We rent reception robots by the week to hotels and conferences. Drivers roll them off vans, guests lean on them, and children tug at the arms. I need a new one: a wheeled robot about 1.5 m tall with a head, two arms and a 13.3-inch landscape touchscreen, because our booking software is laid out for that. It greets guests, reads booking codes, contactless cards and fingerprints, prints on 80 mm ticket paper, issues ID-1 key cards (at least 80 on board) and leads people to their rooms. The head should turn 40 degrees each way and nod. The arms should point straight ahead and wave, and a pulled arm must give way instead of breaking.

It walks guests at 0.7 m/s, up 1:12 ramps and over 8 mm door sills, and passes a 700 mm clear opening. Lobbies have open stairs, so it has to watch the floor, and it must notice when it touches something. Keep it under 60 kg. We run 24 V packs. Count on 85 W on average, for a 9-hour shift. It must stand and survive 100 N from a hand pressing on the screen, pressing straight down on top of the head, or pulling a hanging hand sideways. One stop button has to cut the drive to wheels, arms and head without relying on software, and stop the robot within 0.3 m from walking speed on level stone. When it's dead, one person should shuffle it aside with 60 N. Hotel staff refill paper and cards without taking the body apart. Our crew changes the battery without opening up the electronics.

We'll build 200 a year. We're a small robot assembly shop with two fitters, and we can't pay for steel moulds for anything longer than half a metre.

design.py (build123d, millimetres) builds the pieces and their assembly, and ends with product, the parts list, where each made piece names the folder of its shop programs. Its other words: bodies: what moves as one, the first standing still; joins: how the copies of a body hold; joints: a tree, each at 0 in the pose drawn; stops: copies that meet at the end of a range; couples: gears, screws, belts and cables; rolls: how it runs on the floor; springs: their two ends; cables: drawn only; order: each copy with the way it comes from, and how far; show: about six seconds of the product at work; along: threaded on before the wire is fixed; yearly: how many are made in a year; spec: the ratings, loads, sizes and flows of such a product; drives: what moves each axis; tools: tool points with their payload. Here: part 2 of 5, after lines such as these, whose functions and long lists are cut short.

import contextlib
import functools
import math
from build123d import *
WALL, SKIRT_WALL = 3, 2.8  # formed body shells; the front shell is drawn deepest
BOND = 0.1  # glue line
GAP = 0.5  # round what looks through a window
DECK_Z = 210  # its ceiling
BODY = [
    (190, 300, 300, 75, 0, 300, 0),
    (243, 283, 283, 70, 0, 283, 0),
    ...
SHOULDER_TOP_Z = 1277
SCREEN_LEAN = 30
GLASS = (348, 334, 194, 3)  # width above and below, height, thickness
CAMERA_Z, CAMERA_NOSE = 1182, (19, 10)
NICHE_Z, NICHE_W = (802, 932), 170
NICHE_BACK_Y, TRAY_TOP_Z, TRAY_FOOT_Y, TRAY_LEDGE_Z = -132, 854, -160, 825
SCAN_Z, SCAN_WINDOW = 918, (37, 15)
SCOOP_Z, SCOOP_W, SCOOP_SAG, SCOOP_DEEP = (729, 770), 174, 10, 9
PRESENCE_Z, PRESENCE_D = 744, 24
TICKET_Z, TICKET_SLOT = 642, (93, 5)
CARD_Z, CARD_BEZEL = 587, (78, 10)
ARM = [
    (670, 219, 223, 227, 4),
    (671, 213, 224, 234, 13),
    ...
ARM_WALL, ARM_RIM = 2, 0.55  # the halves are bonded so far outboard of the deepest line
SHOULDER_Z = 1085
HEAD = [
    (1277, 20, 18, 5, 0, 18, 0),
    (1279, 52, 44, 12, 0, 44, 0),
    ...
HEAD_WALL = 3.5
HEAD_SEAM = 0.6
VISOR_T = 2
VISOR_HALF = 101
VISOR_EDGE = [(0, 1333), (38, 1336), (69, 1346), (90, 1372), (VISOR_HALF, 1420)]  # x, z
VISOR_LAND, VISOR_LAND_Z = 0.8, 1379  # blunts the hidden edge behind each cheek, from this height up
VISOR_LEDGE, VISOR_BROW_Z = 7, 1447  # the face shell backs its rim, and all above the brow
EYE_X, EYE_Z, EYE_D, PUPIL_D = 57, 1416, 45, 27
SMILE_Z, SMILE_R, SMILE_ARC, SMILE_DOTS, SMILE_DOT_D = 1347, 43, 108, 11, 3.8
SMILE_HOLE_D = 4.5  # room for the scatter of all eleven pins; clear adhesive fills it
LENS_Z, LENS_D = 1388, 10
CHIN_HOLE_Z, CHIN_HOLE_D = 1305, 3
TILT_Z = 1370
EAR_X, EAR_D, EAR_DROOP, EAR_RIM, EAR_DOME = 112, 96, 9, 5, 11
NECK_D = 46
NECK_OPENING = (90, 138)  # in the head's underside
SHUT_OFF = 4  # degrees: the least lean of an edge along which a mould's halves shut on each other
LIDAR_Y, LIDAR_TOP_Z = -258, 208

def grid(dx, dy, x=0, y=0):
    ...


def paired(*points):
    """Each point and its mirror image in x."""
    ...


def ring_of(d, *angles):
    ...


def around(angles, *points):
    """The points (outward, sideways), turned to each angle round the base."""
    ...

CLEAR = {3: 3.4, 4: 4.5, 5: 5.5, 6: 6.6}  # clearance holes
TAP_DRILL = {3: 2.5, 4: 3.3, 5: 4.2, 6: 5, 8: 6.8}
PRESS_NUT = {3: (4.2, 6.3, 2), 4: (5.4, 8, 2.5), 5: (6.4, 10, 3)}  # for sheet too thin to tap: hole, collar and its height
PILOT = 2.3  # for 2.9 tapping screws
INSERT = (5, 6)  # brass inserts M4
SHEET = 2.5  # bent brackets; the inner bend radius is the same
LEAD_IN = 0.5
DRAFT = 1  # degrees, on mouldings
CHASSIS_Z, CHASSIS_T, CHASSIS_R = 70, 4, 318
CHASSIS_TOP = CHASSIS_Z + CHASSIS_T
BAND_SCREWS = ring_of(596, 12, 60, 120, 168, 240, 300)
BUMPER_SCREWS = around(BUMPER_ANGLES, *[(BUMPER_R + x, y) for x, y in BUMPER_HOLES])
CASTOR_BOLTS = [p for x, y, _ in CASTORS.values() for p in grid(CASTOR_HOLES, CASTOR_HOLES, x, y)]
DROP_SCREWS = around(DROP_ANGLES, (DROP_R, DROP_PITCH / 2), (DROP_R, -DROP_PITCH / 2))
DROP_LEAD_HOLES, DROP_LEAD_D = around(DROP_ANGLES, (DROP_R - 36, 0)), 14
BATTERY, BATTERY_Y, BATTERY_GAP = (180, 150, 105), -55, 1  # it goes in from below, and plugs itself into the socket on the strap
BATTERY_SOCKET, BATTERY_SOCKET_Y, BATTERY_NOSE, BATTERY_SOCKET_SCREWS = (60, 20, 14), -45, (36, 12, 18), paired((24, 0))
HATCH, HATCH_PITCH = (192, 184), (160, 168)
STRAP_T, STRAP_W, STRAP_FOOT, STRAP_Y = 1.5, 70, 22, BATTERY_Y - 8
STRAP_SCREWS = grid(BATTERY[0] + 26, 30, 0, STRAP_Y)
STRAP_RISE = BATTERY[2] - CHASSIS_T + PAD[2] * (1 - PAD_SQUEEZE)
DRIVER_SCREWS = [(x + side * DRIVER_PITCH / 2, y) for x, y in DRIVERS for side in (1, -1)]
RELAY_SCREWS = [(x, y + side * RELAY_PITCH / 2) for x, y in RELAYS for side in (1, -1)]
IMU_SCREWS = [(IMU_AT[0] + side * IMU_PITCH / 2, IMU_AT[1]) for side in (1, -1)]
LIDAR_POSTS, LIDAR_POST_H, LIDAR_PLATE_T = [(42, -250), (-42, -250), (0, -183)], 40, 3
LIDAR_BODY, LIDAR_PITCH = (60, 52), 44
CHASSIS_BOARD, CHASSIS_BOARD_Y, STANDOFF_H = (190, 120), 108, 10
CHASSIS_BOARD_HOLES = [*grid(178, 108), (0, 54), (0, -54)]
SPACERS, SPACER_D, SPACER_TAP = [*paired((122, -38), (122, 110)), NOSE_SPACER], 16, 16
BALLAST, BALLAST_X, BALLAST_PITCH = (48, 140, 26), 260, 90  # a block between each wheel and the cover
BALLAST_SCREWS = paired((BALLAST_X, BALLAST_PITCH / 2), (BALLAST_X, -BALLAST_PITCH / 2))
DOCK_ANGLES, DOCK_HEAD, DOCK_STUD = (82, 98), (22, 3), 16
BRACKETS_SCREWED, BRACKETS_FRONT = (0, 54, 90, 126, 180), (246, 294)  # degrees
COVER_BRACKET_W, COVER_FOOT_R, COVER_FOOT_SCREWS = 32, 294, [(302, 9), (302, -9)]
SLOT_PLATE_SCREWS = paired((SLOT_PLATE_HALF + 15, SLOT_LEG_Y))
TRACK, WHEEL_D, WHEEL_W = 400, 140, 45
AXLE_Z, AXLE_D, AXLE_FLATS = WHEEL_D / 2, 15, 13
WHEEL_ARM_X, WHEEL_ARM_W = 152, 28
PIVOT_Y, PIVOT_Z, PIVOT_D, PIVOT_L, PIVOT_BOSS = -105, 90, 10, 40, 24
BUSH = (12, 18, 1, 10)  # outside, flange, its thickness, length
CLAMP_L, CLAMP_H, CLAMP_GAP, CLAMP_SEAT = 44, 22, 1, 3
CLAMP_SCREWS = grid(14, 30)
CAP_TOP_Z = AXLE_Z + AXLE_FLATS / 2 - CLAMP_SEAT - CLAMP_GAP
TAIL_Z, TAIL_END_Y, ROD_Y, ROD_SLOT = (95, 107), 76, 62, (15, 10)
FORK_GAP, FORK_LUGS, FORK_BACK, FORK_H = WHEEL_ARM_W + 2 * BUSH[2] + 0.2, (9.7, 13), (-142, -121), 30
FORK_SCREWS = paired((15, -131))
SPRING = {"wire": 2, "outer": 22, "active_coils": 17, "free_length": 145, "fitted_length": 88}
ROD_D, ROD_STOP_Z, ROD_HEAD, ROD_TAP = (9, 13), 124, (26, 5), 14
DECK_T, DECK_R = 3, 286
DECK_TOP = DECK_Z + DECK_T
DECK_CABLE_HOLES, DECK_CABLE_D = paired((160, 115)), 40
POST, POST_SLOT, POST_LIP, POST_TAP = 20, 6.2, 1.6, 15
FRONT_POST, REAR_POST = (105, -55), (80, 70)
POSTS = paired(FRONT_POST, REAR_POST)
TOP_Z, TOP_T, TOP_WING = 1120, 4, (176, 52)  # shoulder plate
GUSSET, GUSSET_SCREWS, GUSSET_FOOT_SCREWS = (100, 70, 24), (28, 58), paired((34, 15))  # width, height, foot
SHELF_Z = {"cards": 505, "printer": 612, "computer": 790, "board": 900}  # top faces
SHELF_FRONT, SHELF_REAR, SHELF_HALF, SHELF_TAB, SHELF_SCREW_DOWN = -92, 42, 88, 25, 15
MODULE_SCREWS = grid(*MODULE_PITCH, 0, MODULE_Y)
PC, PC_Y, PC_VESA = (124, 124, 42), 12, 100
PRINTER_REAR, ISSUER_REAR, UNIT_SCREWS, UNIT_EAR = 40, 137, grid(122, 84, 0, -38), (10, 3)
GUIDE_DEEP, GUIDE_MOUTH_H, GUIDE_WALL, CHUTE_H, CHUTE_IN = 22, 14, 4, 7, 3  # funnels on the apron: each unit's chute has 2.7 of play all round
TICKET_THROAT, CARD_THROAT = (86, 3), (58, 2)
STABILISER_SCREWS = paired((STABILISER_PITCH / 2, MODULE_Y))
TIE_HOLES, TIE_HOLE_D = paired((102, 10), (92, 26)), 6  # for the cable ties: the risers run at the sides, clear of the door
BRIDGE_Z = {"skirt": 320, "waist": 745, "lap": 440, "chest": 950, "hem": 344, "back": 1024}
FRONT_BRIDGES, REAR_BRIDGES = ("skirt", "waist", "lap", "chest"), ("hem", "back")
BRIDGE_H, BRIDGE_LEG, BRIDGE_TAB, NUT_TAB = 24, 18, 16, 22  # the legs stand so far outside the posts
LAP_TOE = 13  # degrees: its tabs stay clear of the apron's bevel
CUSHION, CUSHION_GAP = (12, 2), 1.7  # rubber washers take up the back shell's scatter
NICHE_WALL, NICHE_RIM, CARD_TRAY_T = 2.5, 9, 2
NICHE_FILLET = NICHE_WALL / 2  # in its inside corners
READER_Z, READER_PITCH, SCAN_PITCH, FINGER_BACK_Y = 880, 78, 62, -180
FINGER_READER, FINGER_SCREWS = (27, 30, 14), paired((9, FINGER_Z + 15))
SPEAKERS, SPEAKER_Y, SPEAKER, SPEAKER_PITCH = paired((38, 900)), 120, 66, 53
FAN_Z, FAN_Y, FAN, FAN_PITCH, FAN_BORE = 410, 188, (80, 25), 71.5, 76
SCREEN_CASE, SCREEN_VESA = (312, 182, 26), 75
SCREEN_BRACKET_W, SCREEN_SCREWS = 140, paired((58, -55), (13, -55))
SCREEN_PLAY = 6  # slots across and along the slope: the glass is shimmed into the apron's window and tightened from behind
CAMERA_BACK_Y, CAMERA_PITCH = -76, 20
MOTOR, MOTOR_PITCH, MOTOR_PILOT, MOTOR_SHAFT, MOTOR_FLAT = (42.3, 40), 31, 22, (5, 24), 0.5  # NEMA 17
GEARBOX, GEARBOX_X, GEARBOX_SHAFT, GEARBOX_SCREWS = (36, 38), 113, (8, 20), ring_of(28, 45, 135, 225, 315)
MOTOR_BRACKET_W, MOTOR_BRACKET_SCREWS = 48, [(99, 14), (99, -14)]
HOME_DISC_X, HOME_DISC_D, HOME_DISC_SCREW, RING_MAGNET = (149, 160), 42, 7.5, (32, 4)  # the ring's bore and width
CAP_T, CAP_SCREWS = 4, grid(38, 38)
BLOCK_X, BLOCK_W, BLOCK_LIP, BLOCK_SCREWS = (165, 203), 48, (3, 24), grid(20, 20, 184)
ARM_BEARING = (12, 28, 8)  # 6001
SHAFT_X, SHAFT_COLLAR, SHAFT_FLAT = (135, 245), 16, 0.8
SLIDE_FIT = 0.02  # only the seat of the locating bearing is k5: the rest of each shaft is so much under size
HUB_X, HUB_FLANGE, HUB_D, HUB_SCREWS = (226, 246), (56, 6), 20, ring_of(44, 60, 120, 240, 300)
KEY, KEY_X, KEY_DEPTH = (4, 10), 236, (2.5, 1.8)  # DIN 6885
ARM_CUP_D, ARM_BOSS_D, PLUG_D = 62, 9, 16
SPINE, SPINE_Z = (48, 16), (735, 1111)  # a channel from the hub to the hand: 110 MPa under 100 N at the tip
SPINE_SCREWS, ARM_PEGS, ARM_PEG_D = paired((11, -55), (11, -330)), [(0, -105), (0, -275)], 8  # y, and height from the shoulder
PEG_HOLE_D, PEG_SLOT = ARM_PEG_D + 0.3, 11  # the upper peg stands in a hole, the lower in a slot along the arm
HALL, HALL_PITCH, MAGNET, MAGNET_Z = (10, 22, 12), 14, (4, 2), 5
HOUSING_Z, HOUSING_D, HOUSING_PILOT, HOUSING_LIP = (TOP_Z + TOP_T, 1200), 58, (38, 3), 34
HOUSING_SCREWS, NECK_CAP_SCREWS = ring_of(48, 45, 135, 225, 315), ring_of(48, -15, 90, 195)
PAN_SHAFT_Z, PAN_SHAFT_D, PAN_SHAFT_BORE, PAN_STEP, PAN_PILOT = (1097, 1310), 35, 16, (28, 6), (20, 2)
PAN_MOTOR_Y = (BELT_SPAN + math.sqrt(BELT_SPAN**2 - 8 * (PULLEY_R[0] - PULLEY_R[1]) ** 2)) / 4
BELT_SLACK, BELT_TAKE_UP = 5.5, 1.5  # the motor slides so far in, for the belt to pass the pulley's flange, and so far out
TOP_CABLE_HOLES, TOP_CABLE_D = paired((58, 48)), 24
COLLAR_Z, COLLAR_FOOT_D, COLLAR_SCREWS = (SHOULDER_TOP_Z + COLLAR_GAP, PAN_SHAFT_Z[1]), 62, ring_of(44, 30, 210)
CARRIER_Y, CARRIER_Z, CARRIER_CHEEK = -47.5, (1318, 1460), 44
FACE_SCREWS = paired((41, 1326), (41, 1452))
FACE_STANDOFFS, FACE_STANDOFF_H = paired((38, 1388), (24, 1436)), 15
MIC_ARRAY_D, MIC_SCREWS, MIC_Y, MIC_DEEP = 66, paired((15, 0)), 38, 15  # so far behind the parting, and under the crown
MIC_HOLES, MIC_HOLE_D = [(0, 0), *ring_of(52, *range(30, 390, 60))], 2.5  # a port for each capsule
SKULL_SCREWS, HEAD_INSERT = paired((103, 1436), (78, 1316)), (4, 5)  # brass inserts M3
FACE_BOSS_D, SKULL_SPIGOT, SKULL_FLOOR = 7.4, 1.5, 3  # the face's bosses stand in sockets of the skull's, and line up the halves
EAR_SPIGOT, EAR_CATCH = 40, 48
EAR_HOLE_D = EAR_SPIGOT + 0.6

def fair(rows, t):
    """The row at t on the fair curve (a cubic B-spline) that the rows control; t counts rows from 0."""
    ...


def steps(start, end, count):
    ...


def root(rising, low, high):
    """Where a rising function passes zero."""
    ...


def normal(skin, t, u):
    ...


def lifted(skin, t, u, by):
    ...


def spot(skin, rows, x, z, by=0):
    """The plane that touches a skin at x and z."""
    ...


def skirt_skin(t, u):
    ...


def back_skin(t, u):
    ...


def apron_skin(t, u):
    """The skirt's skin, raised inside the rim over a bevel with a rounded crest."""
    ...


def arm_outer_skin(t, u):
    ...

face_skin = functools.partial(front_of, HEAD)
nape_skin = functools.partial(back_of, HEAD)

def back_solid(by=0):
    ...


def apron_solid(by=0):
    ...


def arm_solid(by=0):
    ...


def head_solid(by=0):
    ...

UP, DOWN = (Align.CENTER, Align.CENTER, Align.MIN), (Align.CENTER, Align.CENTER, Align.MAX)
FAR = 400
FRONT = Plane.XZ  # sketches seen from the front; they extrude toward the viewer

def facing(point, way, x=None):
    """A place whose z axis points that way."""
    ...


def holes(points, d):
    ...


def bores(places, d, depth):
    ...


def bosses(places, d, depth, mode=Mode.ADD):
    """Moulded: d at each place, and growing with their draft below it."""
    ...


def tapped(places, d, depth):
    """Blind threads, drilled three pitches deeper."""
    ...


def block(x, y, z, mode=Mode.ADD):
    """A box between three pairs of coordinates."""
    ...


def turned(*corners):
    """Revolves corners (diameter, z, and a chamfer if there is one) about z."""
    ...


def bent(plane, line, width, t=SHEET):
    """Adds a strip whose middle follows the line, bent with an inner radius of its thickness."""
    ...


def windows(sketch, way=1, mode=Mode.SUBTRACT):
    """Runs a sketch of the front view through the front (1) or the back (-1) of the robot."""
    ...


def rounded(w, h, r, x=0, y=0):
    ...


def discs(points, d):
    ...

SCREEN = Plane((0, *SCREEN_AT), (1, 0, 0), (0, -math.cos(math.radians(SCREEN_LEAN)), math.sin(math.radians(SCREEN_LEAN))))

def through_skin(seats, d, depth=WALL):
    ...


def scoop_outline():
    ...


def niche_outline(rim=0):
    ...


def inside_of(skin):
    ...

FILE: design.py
def shell_tab(skin, x, z, across, start):
    """Adds a plate that runs on from an edge (two points) to a shell, and its tab about x and z:
    bonded to the inside of a shell in front, or with a nut for the back shell."""
    touch, screwed_on = spot(skin, BODY, x, z, -WALL - SHEET / 2), skin is back_skin
    bend = Plane(touch.origin, across, across.cross(touch.z_dir))
    if screwed_on:
        middle = spot(skin, BODY, x, z).offset(-WALL - CUSHION_GAP - SHEET / 2)
        bend, touch = Plane(middle.origin, across, across.cross(middle.z_dir)), middle
    else:
        foot = [touch.origin + bend.z_dir * up + bend.z_dir.cross(touch.z_dir) * side for up in steps(-BRIDGE_H / 2, BRIDGE_H / 2, 4) for side in steps(-BRIDGE_TAB / 2, BRIDGE_TAB / 2, 4)]
        room = min((hit - p).dot(touch.z_dir) for p in foot for hit, _ in inside_of(skin).find_intersection_points(Axis(p, touch.z_dir)) if (hit - p).length < 8)
        bend = Plane(touch.origin + touch.z_dir * (room - SHEET / 2 - 0.8 * BOND), bend.x_dir, bend.z_dir)
    along, edge = bend.to_local_coords(bend.origin + bend.z_dir.cross(touch.z_dir)), bend.to_local_coords(start[0])
    knee = along * (edge.X / along.X)
    stub, tip = knee + Vector(0, math.copysign(4 * SHEET, edge.Y - knee.Y)), -knee.normalized() * (NUT_TAB if screwed_on else BRIDGE_TAB) / 2
    bent(bend, [(p.X, p.Y) for p in (stub, knee, tip)], BRIDGE_H)
    ends = sorted((bend.from_local_coords((stub.X, stub.Y, end * BRIDGE_H / 2)) for end in (1, -1)), key=lambda p: -p.Z)
    extrude(Face(Wire.make_polygon([*start, *ends])), SHEET / 2, across, both=True)
    if screwed_on:
        bores([touch.offset(SHEET).location], PRESS_NUT[4][0], 2 * SHEET)


def bridge(name, skin, post, way, toe=0):
    """A web on a pair of posts, and two legs whose tabs carry a shell. way: -1 to the front, 1 to the back.
    Where the legs toe in, each is a bracket of its own: this is the right one."""
    z, web, leg = BRIDGE_Z[name], post[1] + way * (POST + SHEET) / 2, post[0] + BRIDGE_LEG
    run = Vector(0, way, 0).rotate(Axis.Z, way * toe)
    root_end, far_end = (Vector(leg, web, z) + run * length for length in (3 * SHEET, abs(spot(skin, BODY, post[0], z).origin.Y - web)))
    with BuildPart() as part:
        bent(Plane.XY.offset(z), [(post[0] - POST if toe else 0, web), (leg, web), (root_end.X, root_end.Y)], BRIDGE_H)
        shell_tab(skin, far_end.X - (NUT_TAB if way > 0 else BRIDGE_TAB) / 2 - 2, z, run.rotate(Axis.Z, -90 * way), [root_end + (0, 0, end * BRIDGE_H / 2) for end in (-1, 1)])
        bores([facing((post[0], web + SHEET, z), (0, 1, 0))], PRESS_NUT[5][0], 2 * SHEET)
        if not toe:
            mirror(about=Plane.YZ)
    return part.part


def make_skirt_bridge():
    return bridge("skirt", skirt_skin, FRONT_POST, -1)


def make_right_lap_bracket():
    return bridge("lap", apron_skin, FRONT_POST, -1, LAP_TOE)


def make_left_lap_bracket():
    return mirror(make_right_lap_bracket(), Plane.YZ)


def make_hem_bridge():
    return bridge("hem", back_skin, REAR_POST, 1)


def make_back_bridge():
    return bridge("back", back_skin, REAR_POST, 1)


def cross_bar(name, skin):
    """Ties both flanks of a shell to the front posts."""
    z, web, end = BRIDGE_Z[name], FRONT_POST[1] - (POST + SHEET) / 2, FRONT_POST[0] + BRIDGE_LEG
    t = root(lambda t: fair(BODY, t)[0] - z, 0, len(BODY) - 1)
    flank = lifted(skin, t, root(lambda u: skin(t, u).Y - web - BRIDGE_TAB / 2 - 2, 0, 1), -WALL - SHEET / 2)
    with BuildPart() as bar:
        block((0, end), (web - SHEET / 2, web + SHEET / 2), (z - BRIDGE_H / 2, z + BRIDGE_H / 2))
        shell_tab(skin, flank.X, z, Vector(0, 1, 0), [Vector(end, web, z + side * BRIDGE_H / 2) for side in (-1, 1)])
        bores([facing((FRONT_POST[0], web + SHEET, z), (0, 1, 0))], PRESS_NUT[5][0], 2 * SHEET)
        mirror(about=Plane.YZ)
    return bar.part


def make_waist_bridge():
    return cross_bar("waist", skirt_skin)


def make_chest_bridge():
    return cross_bar("chest", apron_skin)


NICHE_SCREWS = paired((READER_PITCH / 2, READER_Z), (SCAN_PITCH / 2, SCAN_Z))
NICHE_SEAT_Y = NICHE_BACK_Y + NICHE_WALL + 7  # top of the readers' bosses


def niche_tub(out):
    """The niche's hollow, or all within so much of it. Its sides open toward the front."""
    mouth = spot(apron_skin, BODY, 0, NICHE_Z[1]).origin.Y - 4
    with BuildPart() as tub:
        extrude(FRONT.offset(-mouth) * niche_outline(out + 0.7), NICHE_BACK_Y + out - mouth, dir=(0, 1, 0), taper=DRAFT)
        split(bisect_by=Plane(TRAY).offset(-out))
        fillet([edge for face in (tub.faces().sort_by(Axis.Y)[-1], *tub.faces().filter_by(Plane(TRAY))) for edge in face.edges()], NICHE_FILLET + out)
    return tub.part


def make_reader_niche():
    with BuildPart() as niche:
        windows(niche_outline(NICHE_RIM), mode=Mode.ADD)  # flange for the glue
        add(apron_solid(-WALL - BOND - NICHE_WALL), mode=Mode.SUBTRACT)
        block((-FAR, FAR), (TRAY_FOOT_Y + 20, 0), (0, 2 * SHOULDER_Z), Mode.SUBTRACT)
        add(niche_tub(NICHE_WALL))
        add(apron_solid(-WALL - BOND), mode=Mode.INTERSECT)
        flange = next(face for face in niche.faces() if face.inner_wires())
        fillet(flange.inner_wires()[0].edges(), NICHE_FILLET)
        add(niche_tub(0), mode=Mode.SUBTRACT)
        windows(rounded(*SCAN_WINDOW, 1, 0, SCAN_Z))
        seats = [facing((x, NICHE_SEAT_Y, z), (0, 1, 0)) for x, z in NICHE_SCREWS]
        bosses(seats, 6, NICHE_SEAT_Y - NICHE_BACK_Y - 1)
        bores(seats, PILOT, 8)
    return niche.part


def cradle(width, back_y, heights, screws):
    """Bonded behind the apron, so that a unit screwed to its back stays in the middle of its window."""
    half = width / 2 + 1
    block((-half - 7, half + 7), (-FAR, back_y + 4), heights)
    block((-half, half), (-FAR, back_y), heights, Mode.SUBTRACT)
    add(apron_solid(-WALL - BOND), mode=Mode.INTERSECT)
    bores([facing((x, back_y + 4, z), (0, 1, 0)) for x, z in screws], CLEAR[3], 4)


def make_fingerprint_cradle():
    z = FINGER_SCREWS[0][1]
    with BuildPart() as part:
        cradle(FINGER_READER[0], FINGER_BACK_Y, (z - 10, z + 8), FINGER_SCREWS)
    return part.part


CAMERA_SCREWS = paired((CAMERA_PITCH / 2, CAMERA_Z))


def make_camera_cradle():
    with BuildPart() as part:
        cradle(CHEST_CAMERA[0], CAMERA_BACK_Y, (CAMERA_Z - 7, CAMERA_Z + 11), CAMERA_SCREWS)
        windows(rounded(PLUG[0] + 2, PLUG[1] + 2, 1, 0, CAMERA_Z))
    return part.part


def guide_mouth(z):
    return spot(apron_skin, BODY, 0, z, -WALL).origin.Y + GUIDE_DEEP


def guide(z, throat, bezel=None):
    """A funnel, bonded behind the apron, that leads a ticket or a card from its unit's chute to the slot."""
    mouth, width = guide_mouth(z), throat[0] + 8
    half, high = max(width, *(bezel or throat)) / 2 + GUIDE_WALL + 2, GUIDE_MOUTH_H / 2 + GUIDE_WALL
    with BuildPart() as front:
        if bezel:
            extrude(FRONT.offset(-mouth) * rounded(*bezel, 2, 0, z), FAR)
            add(apron_solid(), mode=Mode.INTERSECT)
    with BuildPart() as funnel:
        block((-half, half), (-FAR, mouth), (z - high, z + high))
        add(apron_solid(-WALL - BOND), mode=Mode.INTERSECT)
        if bezel:
            add(front.part)
        for y, size in ((mouth, (width, GUIDE_MOUTH_H)), (mouth - GUIDE_DEEP + 2, throat)):
            with BuildSketch(FRONT.offset(-y)):
                with Locations((0, z)):
                    Rectangle(*size)
        loft(mode=Mode.SUBTRACT)
        block((-throat[0] / 2, throat[0] / 2), (-FAR, mouth), (z - throat[1] / 2, z + throat[1] / 2), Mode.SUBTRACT)
    return funnel.part


def make_ticket_guide():
    return guide(TICKET_Z, TICKET_THROAT)


def make_card_guide():
    return guide(CARD_Z, CARD_THROAT, CARD_BEZEL)


TRAY_SLOPE = math.atan2(TRAY_TOP_Z - NICHE_Z[0], NICHE_BACK_Y - TRAY_FOOT_Y)
TRAY_L = (TRAY_TOP_Z - NICHE_Z[0]) / math.sin(TRAY_SLOPE)
TRAY = Pos(0, TRAY_FOOT_Y, NICHE_Z[0]) * Rot(math.degrees(TRAY_SLOPE), 0, 0)


def make_card_tray():
    """Lies on the niche's slope; a card or passport rests on its ledge."""
    with BuildPart() as tray:
        block((-NICHE_W / 2 + 1.6, NICHE_W / 2 - 1.6), (1.2, TRAY_L), (0, CARD_TRAY_T))
        block((-NICHE_W / 2 + 1.6, NICHE_W / 2 - 1.6), (1.2, (TRAY_LEDGE_Z - NICHE_Z[0]) / math.sin(TRAY_SLOPE)), (0, CARD_TRAY_T + 3))
        chamfer(tray.edges().group_by(Axis.Z)[0], CARD_TRAY_T / 2)  # clears the niche's rounded corners
    return tray.part


@functools.cache
def scoop_floor():
    """The middle and the corner of the scoop's floor at its lower edge (y), and its lean."""
    middle, corner = (spot(apron_skin, BODY, x, SCOOP_Z[0], -WALL).origin.Y + 0.6 for x in (0, SCOOP_W / 2))
    return middle, corner, SCOOP_DEEP / (SCOOP_Z[1] - SCOOP_Z[0])


def ahead_of_scoop(behind):
    """All that lies ahead of the scoop's curved and leaning floor, or of a face so far behind it."""
    middle, corner, lean = scoop_floor()
    half, start = SCOOP_W / 2 + NICHE_RIM + 1, NICHE_RIM + 1
    end = middle + (corner - middle) * (2 * half / SCOOP_W) ** 2 + 1
    with BuildPart() as part:
        with BuildSketch(Plane((0, behind - start * lean, SCOOP_Z[0] - start))):
            with BuildLine():
                ThreePointArc((-half, end), (0, middle), (half, end))
                Polyline((half, end), (half, -FAR), (-half, -FAR), (-half, end))
            make_face()
        extrude(amount=2 * (SCOOP_Z[1] - SCOOP_Z[0]), dir=(0, lean, 1))
    return part.part


def make_sensor_scoop():
    with BuildPart() as recess:
        add(ahead_of_scoop(0))
        windows(scoop_outline(), mode=Mode.INTERSECT)
    with BuildPart() as scoop:
        windows(rounded(SCOOP_W + 2 * NICHE_RIM, SCOOP_Z[1] - SCOOP_Z[0] + 2 * NICHE_RIM, NICHE_RIM, 0, sum(SCOOP_Z) / 2), mode=Mode.ADD)
        add(ahead_of_scoop(NICHE_WALL + 2), mode=Mode.INTERSECT)
        add(apron_solid(-WALL - BOND), mode=Mode.INTERSECT)
        add(recess.part, mode=Mode.SUBTRACT)
        windows(discs([(0, PRESENCE_Z)], PRESENCE_D + 2 * BOND))
    return scoop.part


def duct(face_y, outline, mouths, bore, screws):
    """A flat seat on the back shell's inside for loudspeakers or a fan."""
    with BuildPart() as part:
        extrude(FRONT.offset(-face_y) * outline, 4, dir=(0, 1, 0))
        extrude(FRONT.offset(-face_y) * discs(mouths, bore + 10), FAR, dir=(0, 1, 0))
        extrude(FRONT.offset(-face_y) * discs(screws, 8), 12, dir=(0, 1, 0))
        add(back_solid(-WALL - BOND), mode=Mode.INTERSECT)
        windows(discs(mouths, bore), -1)
        bores([facing((x, face_y, z), (0, -1, 0)) for x, z in screws], PILOT, 10)
    return part.part


SPEAKER_SCREWS = [p for x, z in SPEAKERS for p in grid(SPEAKER_PITCH, SPEAKER_PITCH, x, z)]
FAN_SCREWS = grid(FAN_PITCH, FAN_PITCH, 0, FAN_Z)


def make_speaker_duct():
    x, z = SPEAKERS[0]
    return duct(SPEAKER_Y, rounded(2 * x + SPEAKER + 6, SPEAKER + 6, 8, 0, z), SPEAKERS, SPEAKER - 8, SPEAKER_SCREWS)


def make_fan_duct():
    return duct(FAN_Y, rounded(FAN[0] + 10, FAN[0] + 10, 8, 0, FAN_Z), [(0, FAN_Z)], FAN_BORE, FAN_SCREWS)


# ---------------------------------------------------------------- arms: the same pieces on both sides
def arm_seam(shift=0):
    """The seam from the front (x, z), run out past both ends."""
    rows = [fair(ARM, t) for t in steps(2, len(ARM) - 3, 27)]
    points = [complex(row[2] + shift, row[0]) for row in rows]
    ends = [a + (a - b) / abs(a - b) * 30 for a, b in (points[:2], points[:-3:-1])]
    return [(p.real, p.imag) for p in (ends[0], *points, ends[1])]


def beside_seam(side, shift):
    """All that lies inboard (-1) or outboard (1) of the seam, moved by shift."""
    seam = arm_seam(shift)
    with BuildPart() as room:
        with BuildSketch(FRONT):
            with BuildLine():
                Spline(*seam)
                Polyline(seam[-1], (seam[-1][0] + side * 100, seam[-1][1]), (seam[0][0] + side * 100, seam[0][1]), seam[0])
            make_face()
        extrude(amount=100, both=True)
    return room.part


def arm_half(side):
    with BuildPart() as half:
        add(beside_seam(side, ARM_RIM + side * BOND / 2))
        add(arm_solid(), mode=Mode.INTERSECT)
        add(arm_solid(-ARM_WALL), mode=Mode.SUBTRACT)
    return half.part


@functools.cache
def arm_plug():
    t = root(lambda t: arm_outer_skin(t, 0).Z - SHOULDER_Z, 0, len(ARM) - 1)
    return Plane(arm_outer_skin(t, 0), (0, 1, 0), normal(arm_outer_skin, t, 0))


def on_shoulder(x, y=0, rise=0, way=1):
    """A place along the right shoulder's axis, its z axis outward (or inward), its y axis up (or down)."""
    return facing((x, y, SHOULDER_Z + rise), (way, 0, 0), (0, 1, 0))


HUB_SEAT_X = HUB_X[0] + HUB_FLANGE[1]


def arm_cup(out, mode=Mode.ADD):
    """The recess round the hub's flange, or all within so much of it. Its floor stays clear of the spine."""
    bosses([on_shoulder(HUB_SEAT_X - GAP - ARM_WALL + out)], ARM_CUP_D + 2 * out, 20, mode)


def cored_bosses(places, d, core, depth=50):
    """Hollow down to the wall; the core is so wide at its tip."""
    bosses(places, d, depth)
    bosses([place * facing((0, 0, -depth), (0, 0, -1)) for place in places], core, depth, Mode.SUBTRACT)


SPINE_SEATS = [on_shoulder(HUB_SEAT_X, *p) for p in SPINE_SCREWS]


def make_arm_inner():
    with BuildPart() as inside:
        arm_cup(ARM_WALL)
        cored_bosses(SPINE_SEATS, ARM_BOSS_D, 3.2)
        bores(SPINE_SEATS, INSERT[0], INSERT[1] + 0.5)
        add(arm_solid(-1), mode=Mode.INTERSECT)
    with BuildPart() as inner:
        add(arm_half(-1))
        add(inside.part)
        arm_cup(0, Mode.SUBTRACT)
        bores([on_shoulder(HUB_SEAT_X)], HUB_FLANGE[0] + 0.6, HUB_FLANGE[1])
    return inner.part


def arm_outer_moulding():
    """Its pegs stand in the spine, and line it up with the inner shell for bonding."""
    with BuildPart() as pegs:
        cored_bosses([on_shoulder(HUB_SEAT_X - 2, *p, -1) for p in ARM_PEGS], ARM_PEG_D, 4)
        chamfer(pegs.edges().filter_by(GeomType.CIRCLE).group_by(Axis.X)[0].group_by(SortBy.RADIUS)[-1], LEAD_IN)
        add(arm_solid(-1), mode=Mode.INTERSECT)
    with BuildPart() as outer:
        add(arm_half(1))
        add(pegs.part)
    return outer.part


def make_arm_outer():
    with BuildPart() as outer:
        add(arm_outer_moulding())
        bores([arm_plug().offset(1).location], PLUG_D, 3 * ARM_WALL)
    return outer.part


def make_arm_spine():
    web, tip, half = HUB_SEAT_X + SHEET / 2, HUB_SEAT_X + SPINE[1], (SPINE[0] - SHEET) / 2
    with BuildPart() as spine:
        bent(Plane.XY.offset(sum(SPINE_Z) / 2), [(tip, -half), (web, -half), (web, half), (tip, half)], SPINE_Z[1] - SPINE_Z[0])
        for points, d in (([(0, 0)], HUB_D + 0.2), (HUB_SCREWS, PRESS_NUT[4][0]), (SPINE_SCREWS, CLEAR[4]), (ARM_PEGS[:1], PEG_HOLE_D)):
            bores([on_shoulder(HUB_SEAT_X + SHEET, *p) for p in points], d, SHEET)
        with BuildSketch(on_shoulder(HUB_SEAT_X, *ARM_PEGS[1])):
            SlotOverall(PEG_SLOT, PEG_HOLE_D, rotation=90)
        extrude(amount=SHEET, mode=Mode.SUBTRACT)
    return spine.part


# ---------------------------------------------------------------- head shells
EARS = [Rot(0, 0, turn) * Pos(EAR_X, 0, TILT_Z) * Rot(0, 90 + EAR_DROOP, 0) for turn in (0, 180)]
SMILE = [(x, SMILE_Z + SMILE_R + z) for x, z in ring_of(2 * SMILE_R, *steps(270 - SMILE_ARC / 2, 270 + SMILE_ARC / 2, SMILE_DOTS - 1))]
EYES = paired((EYE_X, EYE_Z))
FACE_BOSSES = [facing((x, y, z), (0, 1, 0)) for y, screws in ((SKULL_SPIGOT, SKULL_SCREWS), (CARRIER_Y, FACE_SCREWS)) for x, z in screws]
CHIN = facing((0, spot(face_skin, HEAD, 0, CHIN_HOLE_Z).origin.Y + 14, CHIN_HOLE_Z), (0, 1, 0))


def visor_outline(gap=0, top=1520):
    edge = [(x * (1 + gap / VISOR_HALF), VISOR_EDGE[-1][1] + (z - VISOR_EDGE[-1][1]) * (1 + gap / (VISOR_EDGE[-1][1] - VISOR_EDGE[0][1]))) for x, z in VISOR_EDGE]
    (half, z) = edge[-1]
    with BuildSketch() as shape:
        with BuildLine():
            Spline(*[(-x, z) for x, z in edge[:0:-1]], *edge, tangents=[(0, -1), (0, 1)], tangent_scalars=(1, 1))
            Polyline((half, z), (half, top), (-half, top), (-half, z))
        make_face()
    return shape.sketch


@functools.cache
def head_with_flats(by=0):
    """The head, flattened under each ear pod; the flats are drafted from the parting."""
    reach, fall = EAR_D / 2 + 16, math.tan(math.radians(DRAFT))
    with BuildPart() as head:
        add(head_solid(by))
        for ear in EARS:
            with BuildSketch(Plane(ear * Plane.YZ.location)):
                Polygon((0, by), (reach, by - reach * fall), (reach, 30), (-reach, 30), (-reach, by - reach * fall), align=None)
            extrude(amount=reach, both=True, mode=Mode.SUBTRACT)
    return head.part


def neck_opening():
    """An ellipse, whose sides run on straight to the parting from where they lean by the shut-off's angle."""
    (half, deep), lean = (side / 2 for side in NECK_OPENING), math.tan(math.radians(SHUT_OFF))
    tip = math.hypot(half, deep * lean)
    x, y = half**2 / tip, deep**2 * lean / tip
    with BuildPart() as way:
        with BuildSketch(Plane.XY.offset(SHOULDER_TOP_Z - 25)):
            Ellipse(half, deep)
            Polygon((tip, 0), (x, y), (-x, y), (-tip, 0), (-x, -y), (x, -y), align=None)
        extrude(amount=60)
    return way.part


def ear_holes():
    with Locations(*[ear * Pos(0, 0, 1) for ear in EARS]):
        Cylinder(EAR_HOLE_D / 2, 10, align=DOWN, mode=Mode.SUBTRACT)


def head_half(way):
    """The front (-1) or rear (1) shell, with its bosses and the openings that both share."""
    with BuildPart() as inner:
        if way > 0:
            bosses([facing((x, 0, z), (0, -1, 0)) for x, z in SKULL_SCREWS], 10.5, 100)
        else:
            cored_bosses(FACE_BOSSES, FACE_BOSS_D, 2.2, 80)
            bores(FACE_BOSSES, *HEAD_INSERT)
            bosses([CHIN], 10, 16)  # socket of the microphone
    with BuildPart() as half:
        block((-FAR, FAR), (way * HEAD_SEAM / 2, way * FAR), (SHOULDER_Z, 1520))
        add(head_with_flats(), mode=Mode.INTERSECT)
        add(head_with_flats(-HEAD_WALL), mode=Mode.SUBTRACT)
        add(neck_opening(), mode=Mode.SUBTRACT)
        add(inner.part & head_solid(-HEAD_WALL + 0.7))
        ear_holes()
    return half.part


def make_face_shell():
    with BuildPart() as recess:
        windows(visor_outline(HEAD_SEAM), mode=Mode.ADD)
        add(head_solid(-VISOR_T - BOND), mode=Mode.SUBTRACT)
    with BuildPart() as face:
        add(head_half(-1))
        add(recess.part, mode=Mode.SUBTRACT)
        extrude(FRONT.offset(20) * visor_outline(-VISOR_LEDGE, VISOR_BROW_Z - 2), FAR, dir=(0, -1, 0), mode=Mode.SUBTRACT)
        bores([CHIN], CHIN_HOLE_D, 30)
        bores([CHIN], 6.2, 2.8)
    return face.part


def skull_moulding():
    with BuildPart() as skull:
        add(head_half(1))
        bosses(FACE_BOSSES[: len(SKULL_SCREWS)], FACE_BOSS_D + 0.3, 2 * SKULL_SPIGOT, Mode.SUBTRACT)
        bores([facing((x, SKULL_SPIGOT, z), (0, -1, 0)) for x, z in SKULL_SCREWS], CLEAR[3], SKULL_FLOOR + 1)
        bosses([facing((x, SKULL_SPIGOT + SKULL_FLOOR, z), (0, -1, 0)) for x, z in SKULL_SCREWS], 6.6, 100, Mode.SUBTRACT)
    return skull.part


CROWN_T = root(lambda t: MIC_Y - nape_skin(t, 0).Y, len(HEAD) / 2, len(HEAD) - 1)
CROWN = facing(nape_skin(CROWN_T, 0), normal(nape_skin, CROWN_T, 0), (1, 0, 0))
MIC_PORTS = [CROWN * Pos(*p) for p in MIC_HOLES]
MIC_SEAT = CROWN * facing((0, 0, -MIC_DEEP), (0, 0, -1), (1, 0, 0))


def make_skull_shell():
    with BuildPart() as skull:
        add(skull_moulding())
        through_skin(MIC_PORTS, MIC_HOLE_D, MIC_DEEP)
    return skull.part


def make_microphone_duct():
    """Bonded under the crown: a flat seat for the array's gasket, and a sealed way from each capsule to its port."""
    with BuildPart() as part:
        with Locations(CROWN):
            Cylinder(MIC_ARRAY_D / 2, MIC_DEEP, align=DOWN)
        add(head_solid(-HEAD_WALL - BOND), mode=Mode.INTERSECT)
        bores(MIC_PORTS, MIC_HOLE_D + 0.5, MIC_DEEP)
        bores([MIC_SEAT * Pos(*p) for p in MIC_SCREWS], PILOT, 7)
    return part.part

def make_visor():
    with BuildPart() as within:  # its flanks meet the visor's inside where the lands begin
        extrude(FRONT.offset(-1) * visor_outline(-VISOR_LAND), FAR, dir=(0, -1, 0))
        split(bisect_by=Plane.XY.offset(VISOR_LAND_Z))
        add(head_solid(-VISOR_T), mode=Mode.INTERSECT)
    with BuildPart() as visor:
        extrude(FRONT.offset(HEAD_SEAM / 2) * visor_outline(), FAR, dir=(0, -1, 0))
        add(head_solid(), mode=Mode.INTERSECT)
        add(head_solid(-VISOR_T), mode=Mode.SUBTRACT)
        for flank in within.faces().filter_by(lambda face: abs(face.center().X) > VISOR_HALF / 2):
            extrude(flank, 3 * VISOR_LAND, dir=(1, 0, 0), both=True, mode=Mode.SUBTRACT)
        windows(discs(EYES, EYE_D + 2 * BOND) + discs(SMILE, SMILE_HOLE_D) + discs([(0, LENS_Z)], LENS_D))
    return visor.part


EYE = spot(face_skin, HEAD, EYE_X, EYE_Z)
EYE_SLANT = math.degrees(math.acos(-EYE.z_dir.Y))
FACE_BOARD_Y = CARRIER_Y - FACE_STANDOFF_H  # its back


def eye_piece(outer, inner, length):
    """A plug along z whose slanted end lies in the visor's surface."""
    with BuildPart() as part:
        with Locations((0, 0, -length)):
            Cylinder(outer / 2, 2 * length + 20, align=UP)
            if inner:
                Cylinder(inner / 2, 2 * length + 20, align=UP, mode=Mode.SUBTRACT)
        split(bisect_by=Plane.XY.rotated((0, EYE_SLANT, 0)), keep=Keep.BOTTOM)
    return part.part


def make_eye_ring():
    return eye_piece(EYE_D, PUPIL_D + 2 * BOND, round(FACE_BOARD_Y - EYE.origin.Y) - 6)  # a light guide from its LEDs


def make_pupil():
    return eye_piece(PUPIL_D, 0, 8)


def make_smile_guide():
    """An arc over the smile's LEDs, with a pin for each dot of the visor."""
    with BuildPart() as guide:
        with BuildSketch(FRONT.offset(6 - FACE_BOARD_Y)):
            SlotArc(Edge.make_three_point_arc(SMILE[0], SMILE[SMILE_DOTS // 2], SMILE[-1]), 7)
        extrude(amount=100)
        add(head_solid(-VISOR_T - BOND), mode=Mode.INTERSECT)
        for x, z in SMILE:
            with Locations(facing((x, spot(face_skin, HEAD, x, z).origin.Y, z), (0, -1, 0))):
                Cylinder(SMILE_DOT_D / 2, 6, align=DOWN)
    return guide.part


def make_ear_pod():
    """A hollow dome; its spigot is caught between the two shells."""
    catch, rim, spigot = -HEAD_WALL - 0.8, EAR_D / 2, EAR_SPIGOT / 2
    with BuildPart() as pod:
        with BuildSketch(Plane.XZ) as half:
            with BuildLine():
                ThreePointArc((0, EAR_DOME), (rim / 2, (3 * EAR_DOME + EAR_RIM) / 4), (rim, EAR_RIM))
                Polyline((rim, EAR_RIM), (rim, 0), (rim - 2.5, 0), (rim - 4, EAR_RIM - 1.5), (spigot + 4, EAR_DOME - 3.5), (spigot + 4, 0), (spigot, 0), (spigot, catch), (EAR_CATCH / 2, catch), (EAR_CATCH / 2, catch - 2), (spigot - 2, catch - 2), (spigot - 2, EAR_DOME - 3), (0, EAR_DOME - 2), (0, EAR_DOME))
            make_face()
            fillet(half.vertices().sort_by_distance((rim, EAR_RIM))[0], 4)
        revolve(axis=Axis.Z)
    return pod.part


def make_neck_collar():
    height = COLLAR_Z[1] - COLLAR_Z[0]
    with BuildPart() as collar:
        with BuildSketch(Plane.XZ):
            with BuildLine():
                ThreePointArc((COLLAR_FOOT_D / 2, 1), (NECK_D / 2 + 2, 6), (NECK_D / 2, 13))
                Polyline((NECK_D / 2, 13), (NECK_D / 2, height - 12), (NECK_D / 2 + 3, height - 9), (NECK_D / 2 + 3, height), (PAN_SHAFT_D / 2 + 0.3, height), (PAN_SHAFT_D / 2 + 0.3, 0), (COLLAR_FOOT_D / 2, 0), (COLLAR_FOOT_D / 2, 1))
            make_face()
        revolve(axis=Axis.Z)
        bores([(*p, height) for p in COLLAR_SCREWS], PILOT, 9)
    return collar.part


# ---------------------------------------------------------------- chassis
WHEEL_ARMS = (WHEEL_ARM_X, -WHEEL_ARM_X)
FORK_BOLTS = [(arm + x, y) for arm in WHEEL_ARMS for x, y in FORK_SCREWS]
HATCH_SCREWS = grid(*HATCH_PITCH, 0, BATTERY_Y)
COVER_BOLTS = around(BRACKETS_SCREWED + BRACKETS_FRONT, *COVER_FOOT_SCREWS)
CHASSIS_BOARD_SCREWS = [(x, y + CHASSIS_BOARD_Y) for x, y in CHASSIS_BOARD_HOLES]


def make_chassis_plate():
    with BuildSketch() as well:  # for a wheel and its axle clamp
        with Locations((TRACK / 2, 0)):
            Rectangle(WHEEL_W + 14, WHEEL_D + 16)
        with Locations((WHEEL_ARM_X - 12, 0)):
            Rectangle(WHEEL_ARM_W + 44, CLAMP_L + 16)
        fillet(well.vertices(), 6)
    with BuildPart() as plate:
        with BuildSketch():
            Circle(CHASSIS_R)
            add([well.sketch, well.sketch.rotate(Axis.Z, 180)], mode=Mode.SUBTRACT)
            add(rounded(BATTERY[0] + 2 * BATTERY_GAP, BATTERY[1] + 2 * BATTERY_GAP, 3, 0, BATTERY_Y), mode=Mode.SUBTRACT)
            holes([*CASTOR_BOLTS, *SPACERS, *FORK_BOLTS, *BALLAST_SCREWS], CLEAR[6])
            holes(paired((WHEEL_ARM_X, ROD_Y)), CLEAR[5])
            holes(COVER_BOLTS, CLEAR[4])
            holes(DROP_LEAD_HOLES, DROP_LEAD_D)
            holes([*STRAP_SCREWS, *HATCH_SCREWS, *BAND_SCREWS, *LIDAR_POSTS, *DRIVER_SCREWS, *RELAY_SCREWS, *SLOT_PLATE_SCREWS], 4)
            holes([*DROP_SCREWS, *BUMPER_SCREWS, *IMU_SCREWS, *CHASSIS_BOARD_SCREWS], 3)
        extrude(amount=CHASSIS_T)
    return plate.part


def make_wheel_arm():
    """About its pivot; it takes the axle between flats and the spring on its tail."""
    seat, half, (arch_z, top) = CAP_TOP_Z + CLAMP_GAP, CLAMP_L / 2, TAIL_Z
    low, nose = PIVOT_Z - PIVOT_BOSS / 2, PIVOT_Y - PIVOT_BOSS / 2
    outline = [(nose, low), (-half - 5, PIVOT_Z), (-half - 1, seat), (half + 1, seat), (half + 7, arch_z), (TAIL_END_Y, arch_z), (TAIL_END_Y, top), (nose, top)]
    with BuildPart() as arm:
        with BuildSketch(Plane.YZ) as side:
            Polygon(*[(y - PIVOT_Y, z - PIVOT_Z) for y, z in outline], align=None)
            fillet(side.vertices().group_by(Axis.X)[0], PIVOT_BOSS / 2 - 2)
            fillet([side.vertices().sort_by_distance((outline[k][0] - PIVOT_Y, outline[k][1] - PIVOT_Z))[0] for k in (1, 4)], 8)
            Circle(BUSH[0] / 2, mode=Mode.SUBTRACT)
        extrude(amount=WHEEL_ARM_W / 2, both=True)
        chamfer(arm.edges().filter_by(GeomType.CIRCLE).filter_by(lambda e: abs(e.radius - BUSH[0] / 2) < 0.01), LEAD_IN)
        with Locations((0, -PIVOT_Y, seat - PIVOT_Z)):
            Box(WHEEL_ARM_W, AXLE_D + 0.2, 2 * CLAMP_SEAT, mode=Mode.SUBTRACT)
        tapped([facing((x, y - PIVOT_Y, seat - PIVOT_Z), (0, 0, -1)) for x, y in CLAMP_SCREWS], 5, 14)
        with BuildSketch():
            with Locations((0, ROD_Y - PIVOT_Y)):
                SlotOverall(*ROD_SLOT, 90)
        extrude(amount=PIVOT_BOSS, both=True, mode=Mode.SUBTRACT)
    return arm.part


def make_axle_cap():
    with BuildPart() as cap:
        Box(WHEEL_ARM_W, CLAMP_L, CLAMP_H, align=DOWN)
        Box(WHEEL_ARM_W, AXLE_D + 0.2, AXLE_FLATS - CLAMP_SEAT - CLAMP_GAP, align=DOWN, mode=Mode.SUBTRACT)
        bores(CLAMP_SCREWS, CLEAR[5], CLAMP_H)
    return cap.part


def make_pivot_fork():
    """About the pivot's middle. The shoulder screw passes the thin lug and seats on the thick one."""
    low, half = CHASSIS_TOP - PIVOT_Z, FORK_GAP / 2
    back, throat = (y - PIVOT_Y for y in FORK_BACK)
    with BuildPart() as fork:
        with BuildSketch(Plane.XY.offset(low)) as plan:
            Polygon((-half - FORK_LUGS[0], back), (half + FORK_LUGS[1], back), (half + FORK_LUGS[1], PIVOT_BOSS / 2), (half, PIVOT_BOSS / 2), (half, throat - 2), (-half, throat - 2), (-half, PIVOT_BOSS / 2), (-half - FORK_LUGS[0], PIVOT_BOSS / 2), align=None)
            fillet(plan.vertices().group_by(Axis.Y)[1], 5.5)
            fillet(plan.vertices().group_by(Axis.Y)[0], 3)
        extrude(amount=FORK_H)
        tapped([facing((x, y - PIVOT_Y, low), (0, 0, -1)) for x, y in FORK_SCREWS], 6, 15)
        bores([facing((0, 0, 0), (1, 0, 0))], PIVOT_D, FAR)
        bores([facing((0, 0, 0), (-1, 0, 0))], 8, FAR)
    return fork.part


def make_spring_rod():
    """Stands on the chassis. Its head seats the spring; its step ends the wheel's rise."""
    stop, head = ROD_STOP_Z - CHASSIS_TOP, TAIL_Z[1] + SPRING["fitted_length"] - CHASSIS_TOP
    with BuildPart() as rod:
        turned((0, 0), (ROD_D[0], 0), (ROD_D[0], stop), (ROD_D[1], stop), (ROD_D[1], head), (ROD_HEAD[0], head), (ROD_HEAD[0], head + ROD_HEAD[1], LEAD_IN), (0, head + ROD_HEAD[1]))
        tapped([Rot(180, 0, 0)], 5, ROD_TAP)
    return rod.part


def make_wheel_spring():
    with BuildPart() as spring:
        Cylinder(SPRING["outer"] / 2, SPRING["fitted_length"], align=UP)
        Cylinder(SPRING["outer"] / 2 - SPRING["wire"], SPRING["fitted_length"], align=UP, mode=Mode.SUBTRACT)
    return spring.part


def make_battery_hatch():
    """Screwed under the chassis, it carries the battery and presses it against the strap's pad."""
    with BuildPart() as hatch:
        with BuildSketch():
            RectangleRounded(*HATCH, 6)
            holes(grid(*HATCH_PITCH), CLEAR[4])
        extrude(amount=SHEET)
    return hatch.part


def make_battery_strap():
    half, foot, low, top = BATTERY[0] / 2 + BATTERY_GAP + STRAP_T / 2, BATTERY[0] / 2 + STRAP_FOOT, STRAP_T / 2, STRAP_RISE + STRAP_T / 2
    with BuildPart() as strap:
        bent(Plane.XZ, [(-foot, low), (-half, low), (-half, top), (half, top), (half, low), (foot, low)], STRAP_W, STRAP_T)
        bores([(x, y - STRAP_Y, STRAP_T) for x, y in STRAP_SCREWS], CLEAR[4], STRAP_T)
        with BuildSketch(Plane((0, BATTERY_SOCKET_Y - STRAP_Y, STRAP_RISE))):
            RectangleRounded(BATTERY_NOSE[0] + 1, BATTERY_NOSE[1] + 1, 2)
            with Locations(*BATTERY_SOCKET_SCREWS):
                Circle(CLEAR[3] / 2)
        extrude(amount=STRAP_T, mode=Mode.SUBTRACT)
    return strap.part


def make_lidar_plate():
    posts = [(x, y - LIDAR_Y) for x, y in LIDAR_POSTS]
    half = LIDAR_BODY[0] / 2
    with BuildPart() as plate:
        with BuildSketch() as plan:
            Polygon((-half, -half), (half, -half), (posts[0][0] + 10, posts[0][1] + 2), (10, posts[2][1] + 10), (-10, posts[2][1] + 10), (posts[1][0] - 10, posts[1][1] + 2), align=None)
            fillet(plan.vertices(), 5)
            holes(posts, CLEAR[4])
            holes(grid(LIDAR_PITCH, LIDAR_PITCH), CLEAR[3])
        extrude(amount=LIDAR_PLATE_T)
    return plate.part


def make_deck_spacer():
    length = DECK_Z - CHASSIS_TOP
    with BuildPart() as spacer:
        turned((0, 0), (SPACER_D, 0, LEAD_IN), (SPACER_D, length, LEAD_IN), (0, length))
        tapped([Pos(0, 0, length), Rot(180, 0, 0)], 6, SPACER_TAP)
    return spacer.part


def make_ballast():
    """Stands on the chassis outside a wheel, and is screwed on from below."""
    with BuildPart() as ballast:
        extrude(rounded(*BALLAST[:2], 5), BALLAST[2])
        tapped([facing((0, side * BALLAST_PITCH / 2, 0), (0, 0, -1)) for side in (1, -1)], 6, SPACER_TAP)
    return ballast.part


def make_dock_contact():
    with BuildPart() as contact:
        turned((0, -DOCK_STUD), (6, -DOCK_STUD, 0.8), (6, -2), (4.6, -2), (4.6, 0), (DOCK_HEAD[0], 0), (*DOCK_HEAD, 1), (0, DOCK_HEAD[1]))
    return contact.part


# ---------------------------------------------------------------- frame
GUSSETS = [  # each about its post's face, the foot along +y
    *[Pos(x, y - POST / 2, DECK_TOP) * Rot(0, 0, 180) for x, y in paired(FRONT_POST)],
    *[Pos(x + side * POST / 2, y, DECK_TOP) * Rot(0, 0, -90 * side) for (x, y), side in zip(paired(REAR_POST), (1, -1))],
]
GUSSET_FEET = [tuple((place * Pos(*p)).position)[:2] for place in GUSSETS for p in GUSSET_FOOT_SCREWS]


def make_deck():
    with BuildPart() as deck:
        with BuildSketch():
            Circle(DECK_R)
            with Locations((0, 180)):
                RectangleRounded(200, 90, 25, mode=Mode.SUBTRACT)  # air way
            holes(DECK_CABLE_HOLES, DECK_CABLE_D)
            holes(SPACERS, CLEAR[6])
            holes([*POSTS, *GUSSET_FEET], CLEAR[5])
            holes(grid(PC_VESA, PC_VESA, 0, PC_Y), CLEAR[4])
        extrude(amount=DECK_T)
    return deck.part


def post_section():
    """20 x 20 profile with four 6 mm slots."""
    face, lip, mouth = POST / 2, POST / 2 - POST_LIP, POST_SLOT / 2
    slot = [(mouth, face + 1), (mouth, lip), (5.5, lip), (5.5, 6.5), (2.8, 3.9)]
    with BuildSketch() as section:
        RectangleRounded(POST, POST, 1)
        with PolarLocations(0, 4):
            Polygon(*slot, *[(-x, y) for x, y in slot[::-1]], align=None, mode=Mode.SUBTRACT)
        Circle(TAP_DRILL[5] / 2, mode=Mode.SUBTRACT)
    return section.sketch


def cross_holes(bridges, gusset_way):
    """Where the bolts of a post's gusset, bridges and shelves pass through it: they fix the height of each."""
    heights = [*(BRIDGE_Z[name] for name in bridges), *(z - SHELF_SCREW_DOWN for z in SHELF_Z.values())]
    return [facing(way * POST / 2 + Vector(0, 0, z), way) for way, levels in ((Vector(gusset_way), GUSSET_SCREWS), (Vector(0, 1, 0), [z - DECK_TOP for z in heights])) for z in levels]


FRONT_POST_HOLES, REAR_POST_HOLES = cross_holes(FRONT_BRIDGES, (0, 1, 0)), cross_holes(REAR_BRIDGES, (1, 0, 0))


def drilled_post(places):
    with BuildPart() as post:
        extrude(post_section(), TOP_Z - DECK_TOP)
        bores([Pos(0, 0, TOP_Z - DECK_TOP), Rot(180, 0, 0)], 5, POST_TAP)
        bores(places, CLEAR[5], POST)
    return post.part


def make_front_post():
    return drilled_post(FRONT_POST_HOLES)


def make_rear_post():
    return drilled_post(REAR_POST_HOLES)


def make_gusset():
    width, height, foot = GUSSET
    with BuildPart() as gusset:
        bent(Plane.YZ, [(SHEET / 2, height), (SHEET / 2, SHEET / 2), (foot, SHEET / 2)], width)
        with BuildSketch(FRONT):
            Polygon((-width / 2, 0), (width / 2, 0), (width / 2, 16), (POST / 2, height), (-POST / 2, height), (-width / 2, 16), align=None)
            holes([(0, z) for z in GUSSET_SCREWS], PRESS_NUT[5][0])
        extrude(amount=foot, both=True, mode=Mode.INTERSECT)
        bores([(*p, SHEET) for p in GUSSET_FOOT_SCREWS], CLEAR[5], SHEET)
    return gusset.part


SHELF_FACES = (FRONT_POST[1] + POST / 2, REAR_POST[1] - POST / 2)  # where its tabs meet the posts


def make_shelf():
    """Its top is z = 0. It is open toward the door."""
    (front, rear), tab = SHELF_FACES, POST + 4
    wing, corner = FRONT_POST[0] + tab / 2, REAR_POST[0] + tab / 2
    edge = [(SHELF_HALF, SHELF_FRONT), (SHELF_HALF, front + 8), (wing, front + 8), (wing, 0), (corner, rear - 20), (corner, rear - 8), (corner - tab, rear - 8), (corner - tab, SHELF_REAR)]
    with BuildPart() as shelf:
        with BuildSketch() as plan:
            Polygon(*edge, *[(-x, y) for x, y in edge[::-1]], align=None)
            fillet(plan.vertices().group_by(Axis.Y)[0], 8)
            holes([*MODULE_SCREWS, *STABILISER_SCREWS], CLEAR[4])
            holes(UNIT_SCREWS, PRESS_NUT[4][0])
            holes(TIE_HOLES, TIE_HOLE_D)
        extrude(amount=-SHEET)
        for x, y in POSTS:
            face, inward = (front, 1) if y < 0 else (rear, -1)
            bent(Plane.YZ.offset(x), [(face + 10 * inward, -SHEET / 2), (face + inward * SHEET / 2, -SHEET / 2), (face + inward * SHEET / 2, -SHELF_TAB)], tab)
            bores([facing((x, face, -SHELF_SCREW_DOWN), (0, y, 0))], PRESS_NUT[5][0], SHEET)
    return shelf.part


def both_shoulders(points):
    return [*points, *[(-x, -y) for x, y in points]]


HALL_SCREWS = [(HOME_DISC_X[0] + RING_MAGNET[1] / 2, side * HALL_PITCH / 2) for side in (1, -1)]
PAN_MOTOR_SCREWS = grid(MOTOR_PITCH, MOTOR_PITCH, 0, PAN_MOTOR_Y)


def make_shoulder_plate():
    edge = [(FRONT_POST[0] + 14, FRONT_POST[1] - 13), (TOP_WING[0], -TOP_WING[1]), (BLOCK_X[1], -BLOCK_W / 2), (BLOCK_X[1], BLOCK_W / 2), TOP_WING, (REAR_POST[0] + 14, REAR_POST[1] + 13), (26, round(PAN_MOTOR_Y) + 27)]
    with BuildPart() as plate:
        with BuildSketch() as plan:
            Polygon(*edge, *[(-x, y) for x, y in edge[::-1]], align=None)
            fillet(plan.vertices(), 8)
            holes([*POSTS, *SCREEN_SCREWS, *both_shoulders(BLOCK_SCREWS)], CLEAR[5])
            holes([*HOUSING_SCREWS, *both_shoulders(MOTOR_BRACKET_SCREWS)], CLEAR[4])
            holes(both_shoulders(HALL_SCREWS), CLEAR[3])
            holes([(0, 0)], HOUSING_PILOT[0] + 0.3)
            holes(TOP_CABLE_HOLES, TOP_CABLE_D)
            with Locations((0, (BELT_TAKE_UP - BELT_SLACK) / 2)):  # the motor slides to take the belt and to tighten it
                with Locations((0, PAN_MOTOR_Y)):
                    SlotCenterToCenter(BELT_SLACK + BELT_TAKE_UP, MOTOR_PILOT + 2, 90, mode=Mode.SUBTRACT)
                with Locations(*PAN_MOTOR_SCREWS):
                    SlotCenterToCenter(BELT_SLACK + BELT_TAKE_UP, CLEAR[3], 90, mode=Mode.SUBTRACT)
        extrude(amount=TOP_T)
    return plate.part


SCREEN_BACK = SCREEN.offset(-GLASS[3] - SCREEN_CASE[2])


def make_screen_bracket():
    """From the top of the shoulder plate down the back of the screen."""
    middle, level = SCREEN_BACK.offset(-SHEET / 2), TOP_Z + TOP_T
    knee = middle.origin.Y + (level + SHEET / 2 - middle.origin.Z) * math.tan(math.radians(SCREEN_LEAN))
    foot = middle.from_local_coords((0, -SCREEN_VESA / 2 - 14))
    back = Pos(0, 0, -level) * SCREEN_BACK.location
    with BuildPart() as bracket:
        bent(Plane.YZ, [(SCREEN_SCREWS[0][1] + 13, SHEET / 2), (knee, SHEET / 2), (foot.Y, foot.Z - level)], SCREEN_BRACKET_W)
        for plane, points, d, turn in ((Plane.XY.offset(SHEET), SCREEN_SCREWS, CLEAR[5], 0), (Plane(back), grid(SCREEN_VESA, SCREEN_VESA), CLEAR[4], 90)):  # VESA 75
            with BuildSketch(plane):
                with Locations(*points):
                    SlotCenterToCenter(SCREEN_PLAY, d, turn)
            extrude(amount=-SHEET, mode=Mode.SUBTRACT)
        bores([back], 50, SHEET)
    return bracket.part


# ---------------------------------------------------------------- shoulder drive: z runs outward along the axis, y is up
def make_shoulder_block():
    length, top = BLOCK_X[1] - BLOCK_X[0], TOP_Z - SHOULDER_Z
    with BuildPart() as housing:
        block((-BLOCK_W / 2, BLOCK_W / 2), (-BLOCK_W / 2, top), (0, length))
        bores([Rot(180, 0, 0)], ARM_BEARING[1], length - BLOCK_LIP[0])
        bores([Rot(180, 0, 0)], BLOCK_LIP[1], length)
        chamfer(housing.edges().filter_by(GeomType.CIRCLE).sort_by(Axis.Z)[0], LEAD_IN)
        tapped([facing((*p, 0), (0, 0, -1)) for p in CAP_SCREWS], 4, 10)
        tapped([facing((y, top, x - BLOCK_X[0]), (0, 1, 0)) for x, y in BLOCK_SCREWS], 5, 12)
    return housing.part


def spacer_tube(bearing, length, bore):
    with BuildPart() as tube:
        turned((bore, 0), (bearing[1] - 0.1, 0, 0.3), (bearing[1] - 0.1, length, 0.3), (bore, length))
    return tube.part


def make_shoulder_spacer():
    return spacer_tube(ARM_BEARING, BLOCK_X[1] - BLOCK_X[0] - BLOCK_LIP[0] - 2 * ARM_BEARING[2], BLOCK_LIP[1])


def make_shoulder_cap():
    """Shuts the bearings in."""
    with BuildPart() as cap:
        with BuildSketch():
            RectangleRounded(BLOCK_W + 2, BLOCK_W + 2, 5)
            holes([(0, 0)], BLOCK_LIP[1] - 2)
            holes(CAP_SCREWS, CLEAR[4])
        extrude(amount=CAP_T)
    return cap.part


def make_shoulder_shaft():
    """z is the distance from the robot's middle."""
    (start, end), d = SHAFT_X, ARM_BEARING[0]
    clip, collar, slide = BLOCK_X[0], BLOCK_X[1] - BLOCK_LIP[0], d - SLIDE_FIT
    seat = collar - ARM_BEARING[2]
    with BuildPart() as shaft:
        turned((0, start), (slide, start, LEAD_IN), (slide, clip - 1.1), (11.5, clip - 1.1), (11.5, clip), (slide, clip), (slide, seat - 1), (d, seat), (d, collar), (SHAFT_COLLAR, collar), (SHAFT_COLLAR, HUB_X[0]), (d - 0.03, HUB_X[0]), (d - 0.03, end, LEAD_IN), (0, end))
        block((d / 2 - SHAFT_FLAT, d), (-d, d), (start, HOME_DISC_X[1]), Mode.SUBTRACT)  # flat for the set screws
        with BuildSketch(Plane.YZ.offset(d / 2 - KEY_DEPTH[0])):
            with Locations((0, KEY_X)):
                SlotOverall(KEY[1], KEY[0], 90)
        extrude(amount=5, mode=Mode.SUBTRACT)
        tapped([(0, 0, end)], 5, 10)
    return shaft.part


def make_home_disc():
    """Carries the encoder's ring magnet on the arm's side of the slip coupling."""
    bore, length, seat = ARM_BEARING[0] + 0.03, HOME_DISC_X[1] - HOME_DISC_X[0], RING_MAGNET[0] - BOND
    with BuildPart() as disc:
        turned((bore, 0, LEAD_IN), (seat, 0, LEAD_IN), (seat, RING_MAGNET[1]), (HOME_DISC_D, RING_MAGNET[1]), (HOME_DISC_D, length, LEAD_IN), (bore, length, LEAD_IN))
        bores([facing((HOME_DISC_D / 2, 0, HOME_DISC_SCREW), (1, 0, 0))], 4, HOME_DISC_D / 2)
    return disc.part


def make_motor_bracket():
    """Hangs under the shoulder plate; the gearbox's face is z = 0."""
    top = TOP_Z - SHOULDER_Z
    with BuildPart() as bracket:
        bent(Plane.YZ, [(-BLOCK_W / 2 + 3, SHEET / 2), (top - SHEET / 2, SHEET / 2), (top - SHEET / 2, -24)], MOTOR_BRACKET_W)
        bores([(0, 0, SHEET)], MOTOR_PILOT + 0.2, SHEET)
        bores([(*p, SHEET) for p in GEARBOX_SCREWS], CLEAR[3], SHEET)
        bores([facing((y, top, x - GEARBOX_X), (0, 1, 0)) for x, y in MOTOR_BRACKET_SCREWS], PRESS_NUT[4][0], SHEET)
    return bracket.part


def make_arm_hub():
    length, bore = HUB_X[1] - HUB_X[0], ARM_BEARING[0]
    with BuildPart() as hub:
        turned((bore, 0, LEAD_IN), (HUB_FLANGE[0], 0, LEAD_IN), HUB_FLANGE, (HUB_D, HUB_FLANGE[1]), (HUB_D, length, LEAD_IN), (bore, length))
        block((0, bore / 2 + KEY_DEPTH[1]), (-KEY[0] / 2, KEY[0] / 2), (0, length), Mode.SUBTRACT)  # keyway, DIN 6885
        bores([(*p, HUB_FLANGE[1]) for p in HUB_SCREWS], CLEAR[4], HUB_FLANGE[1])
    return hub.part
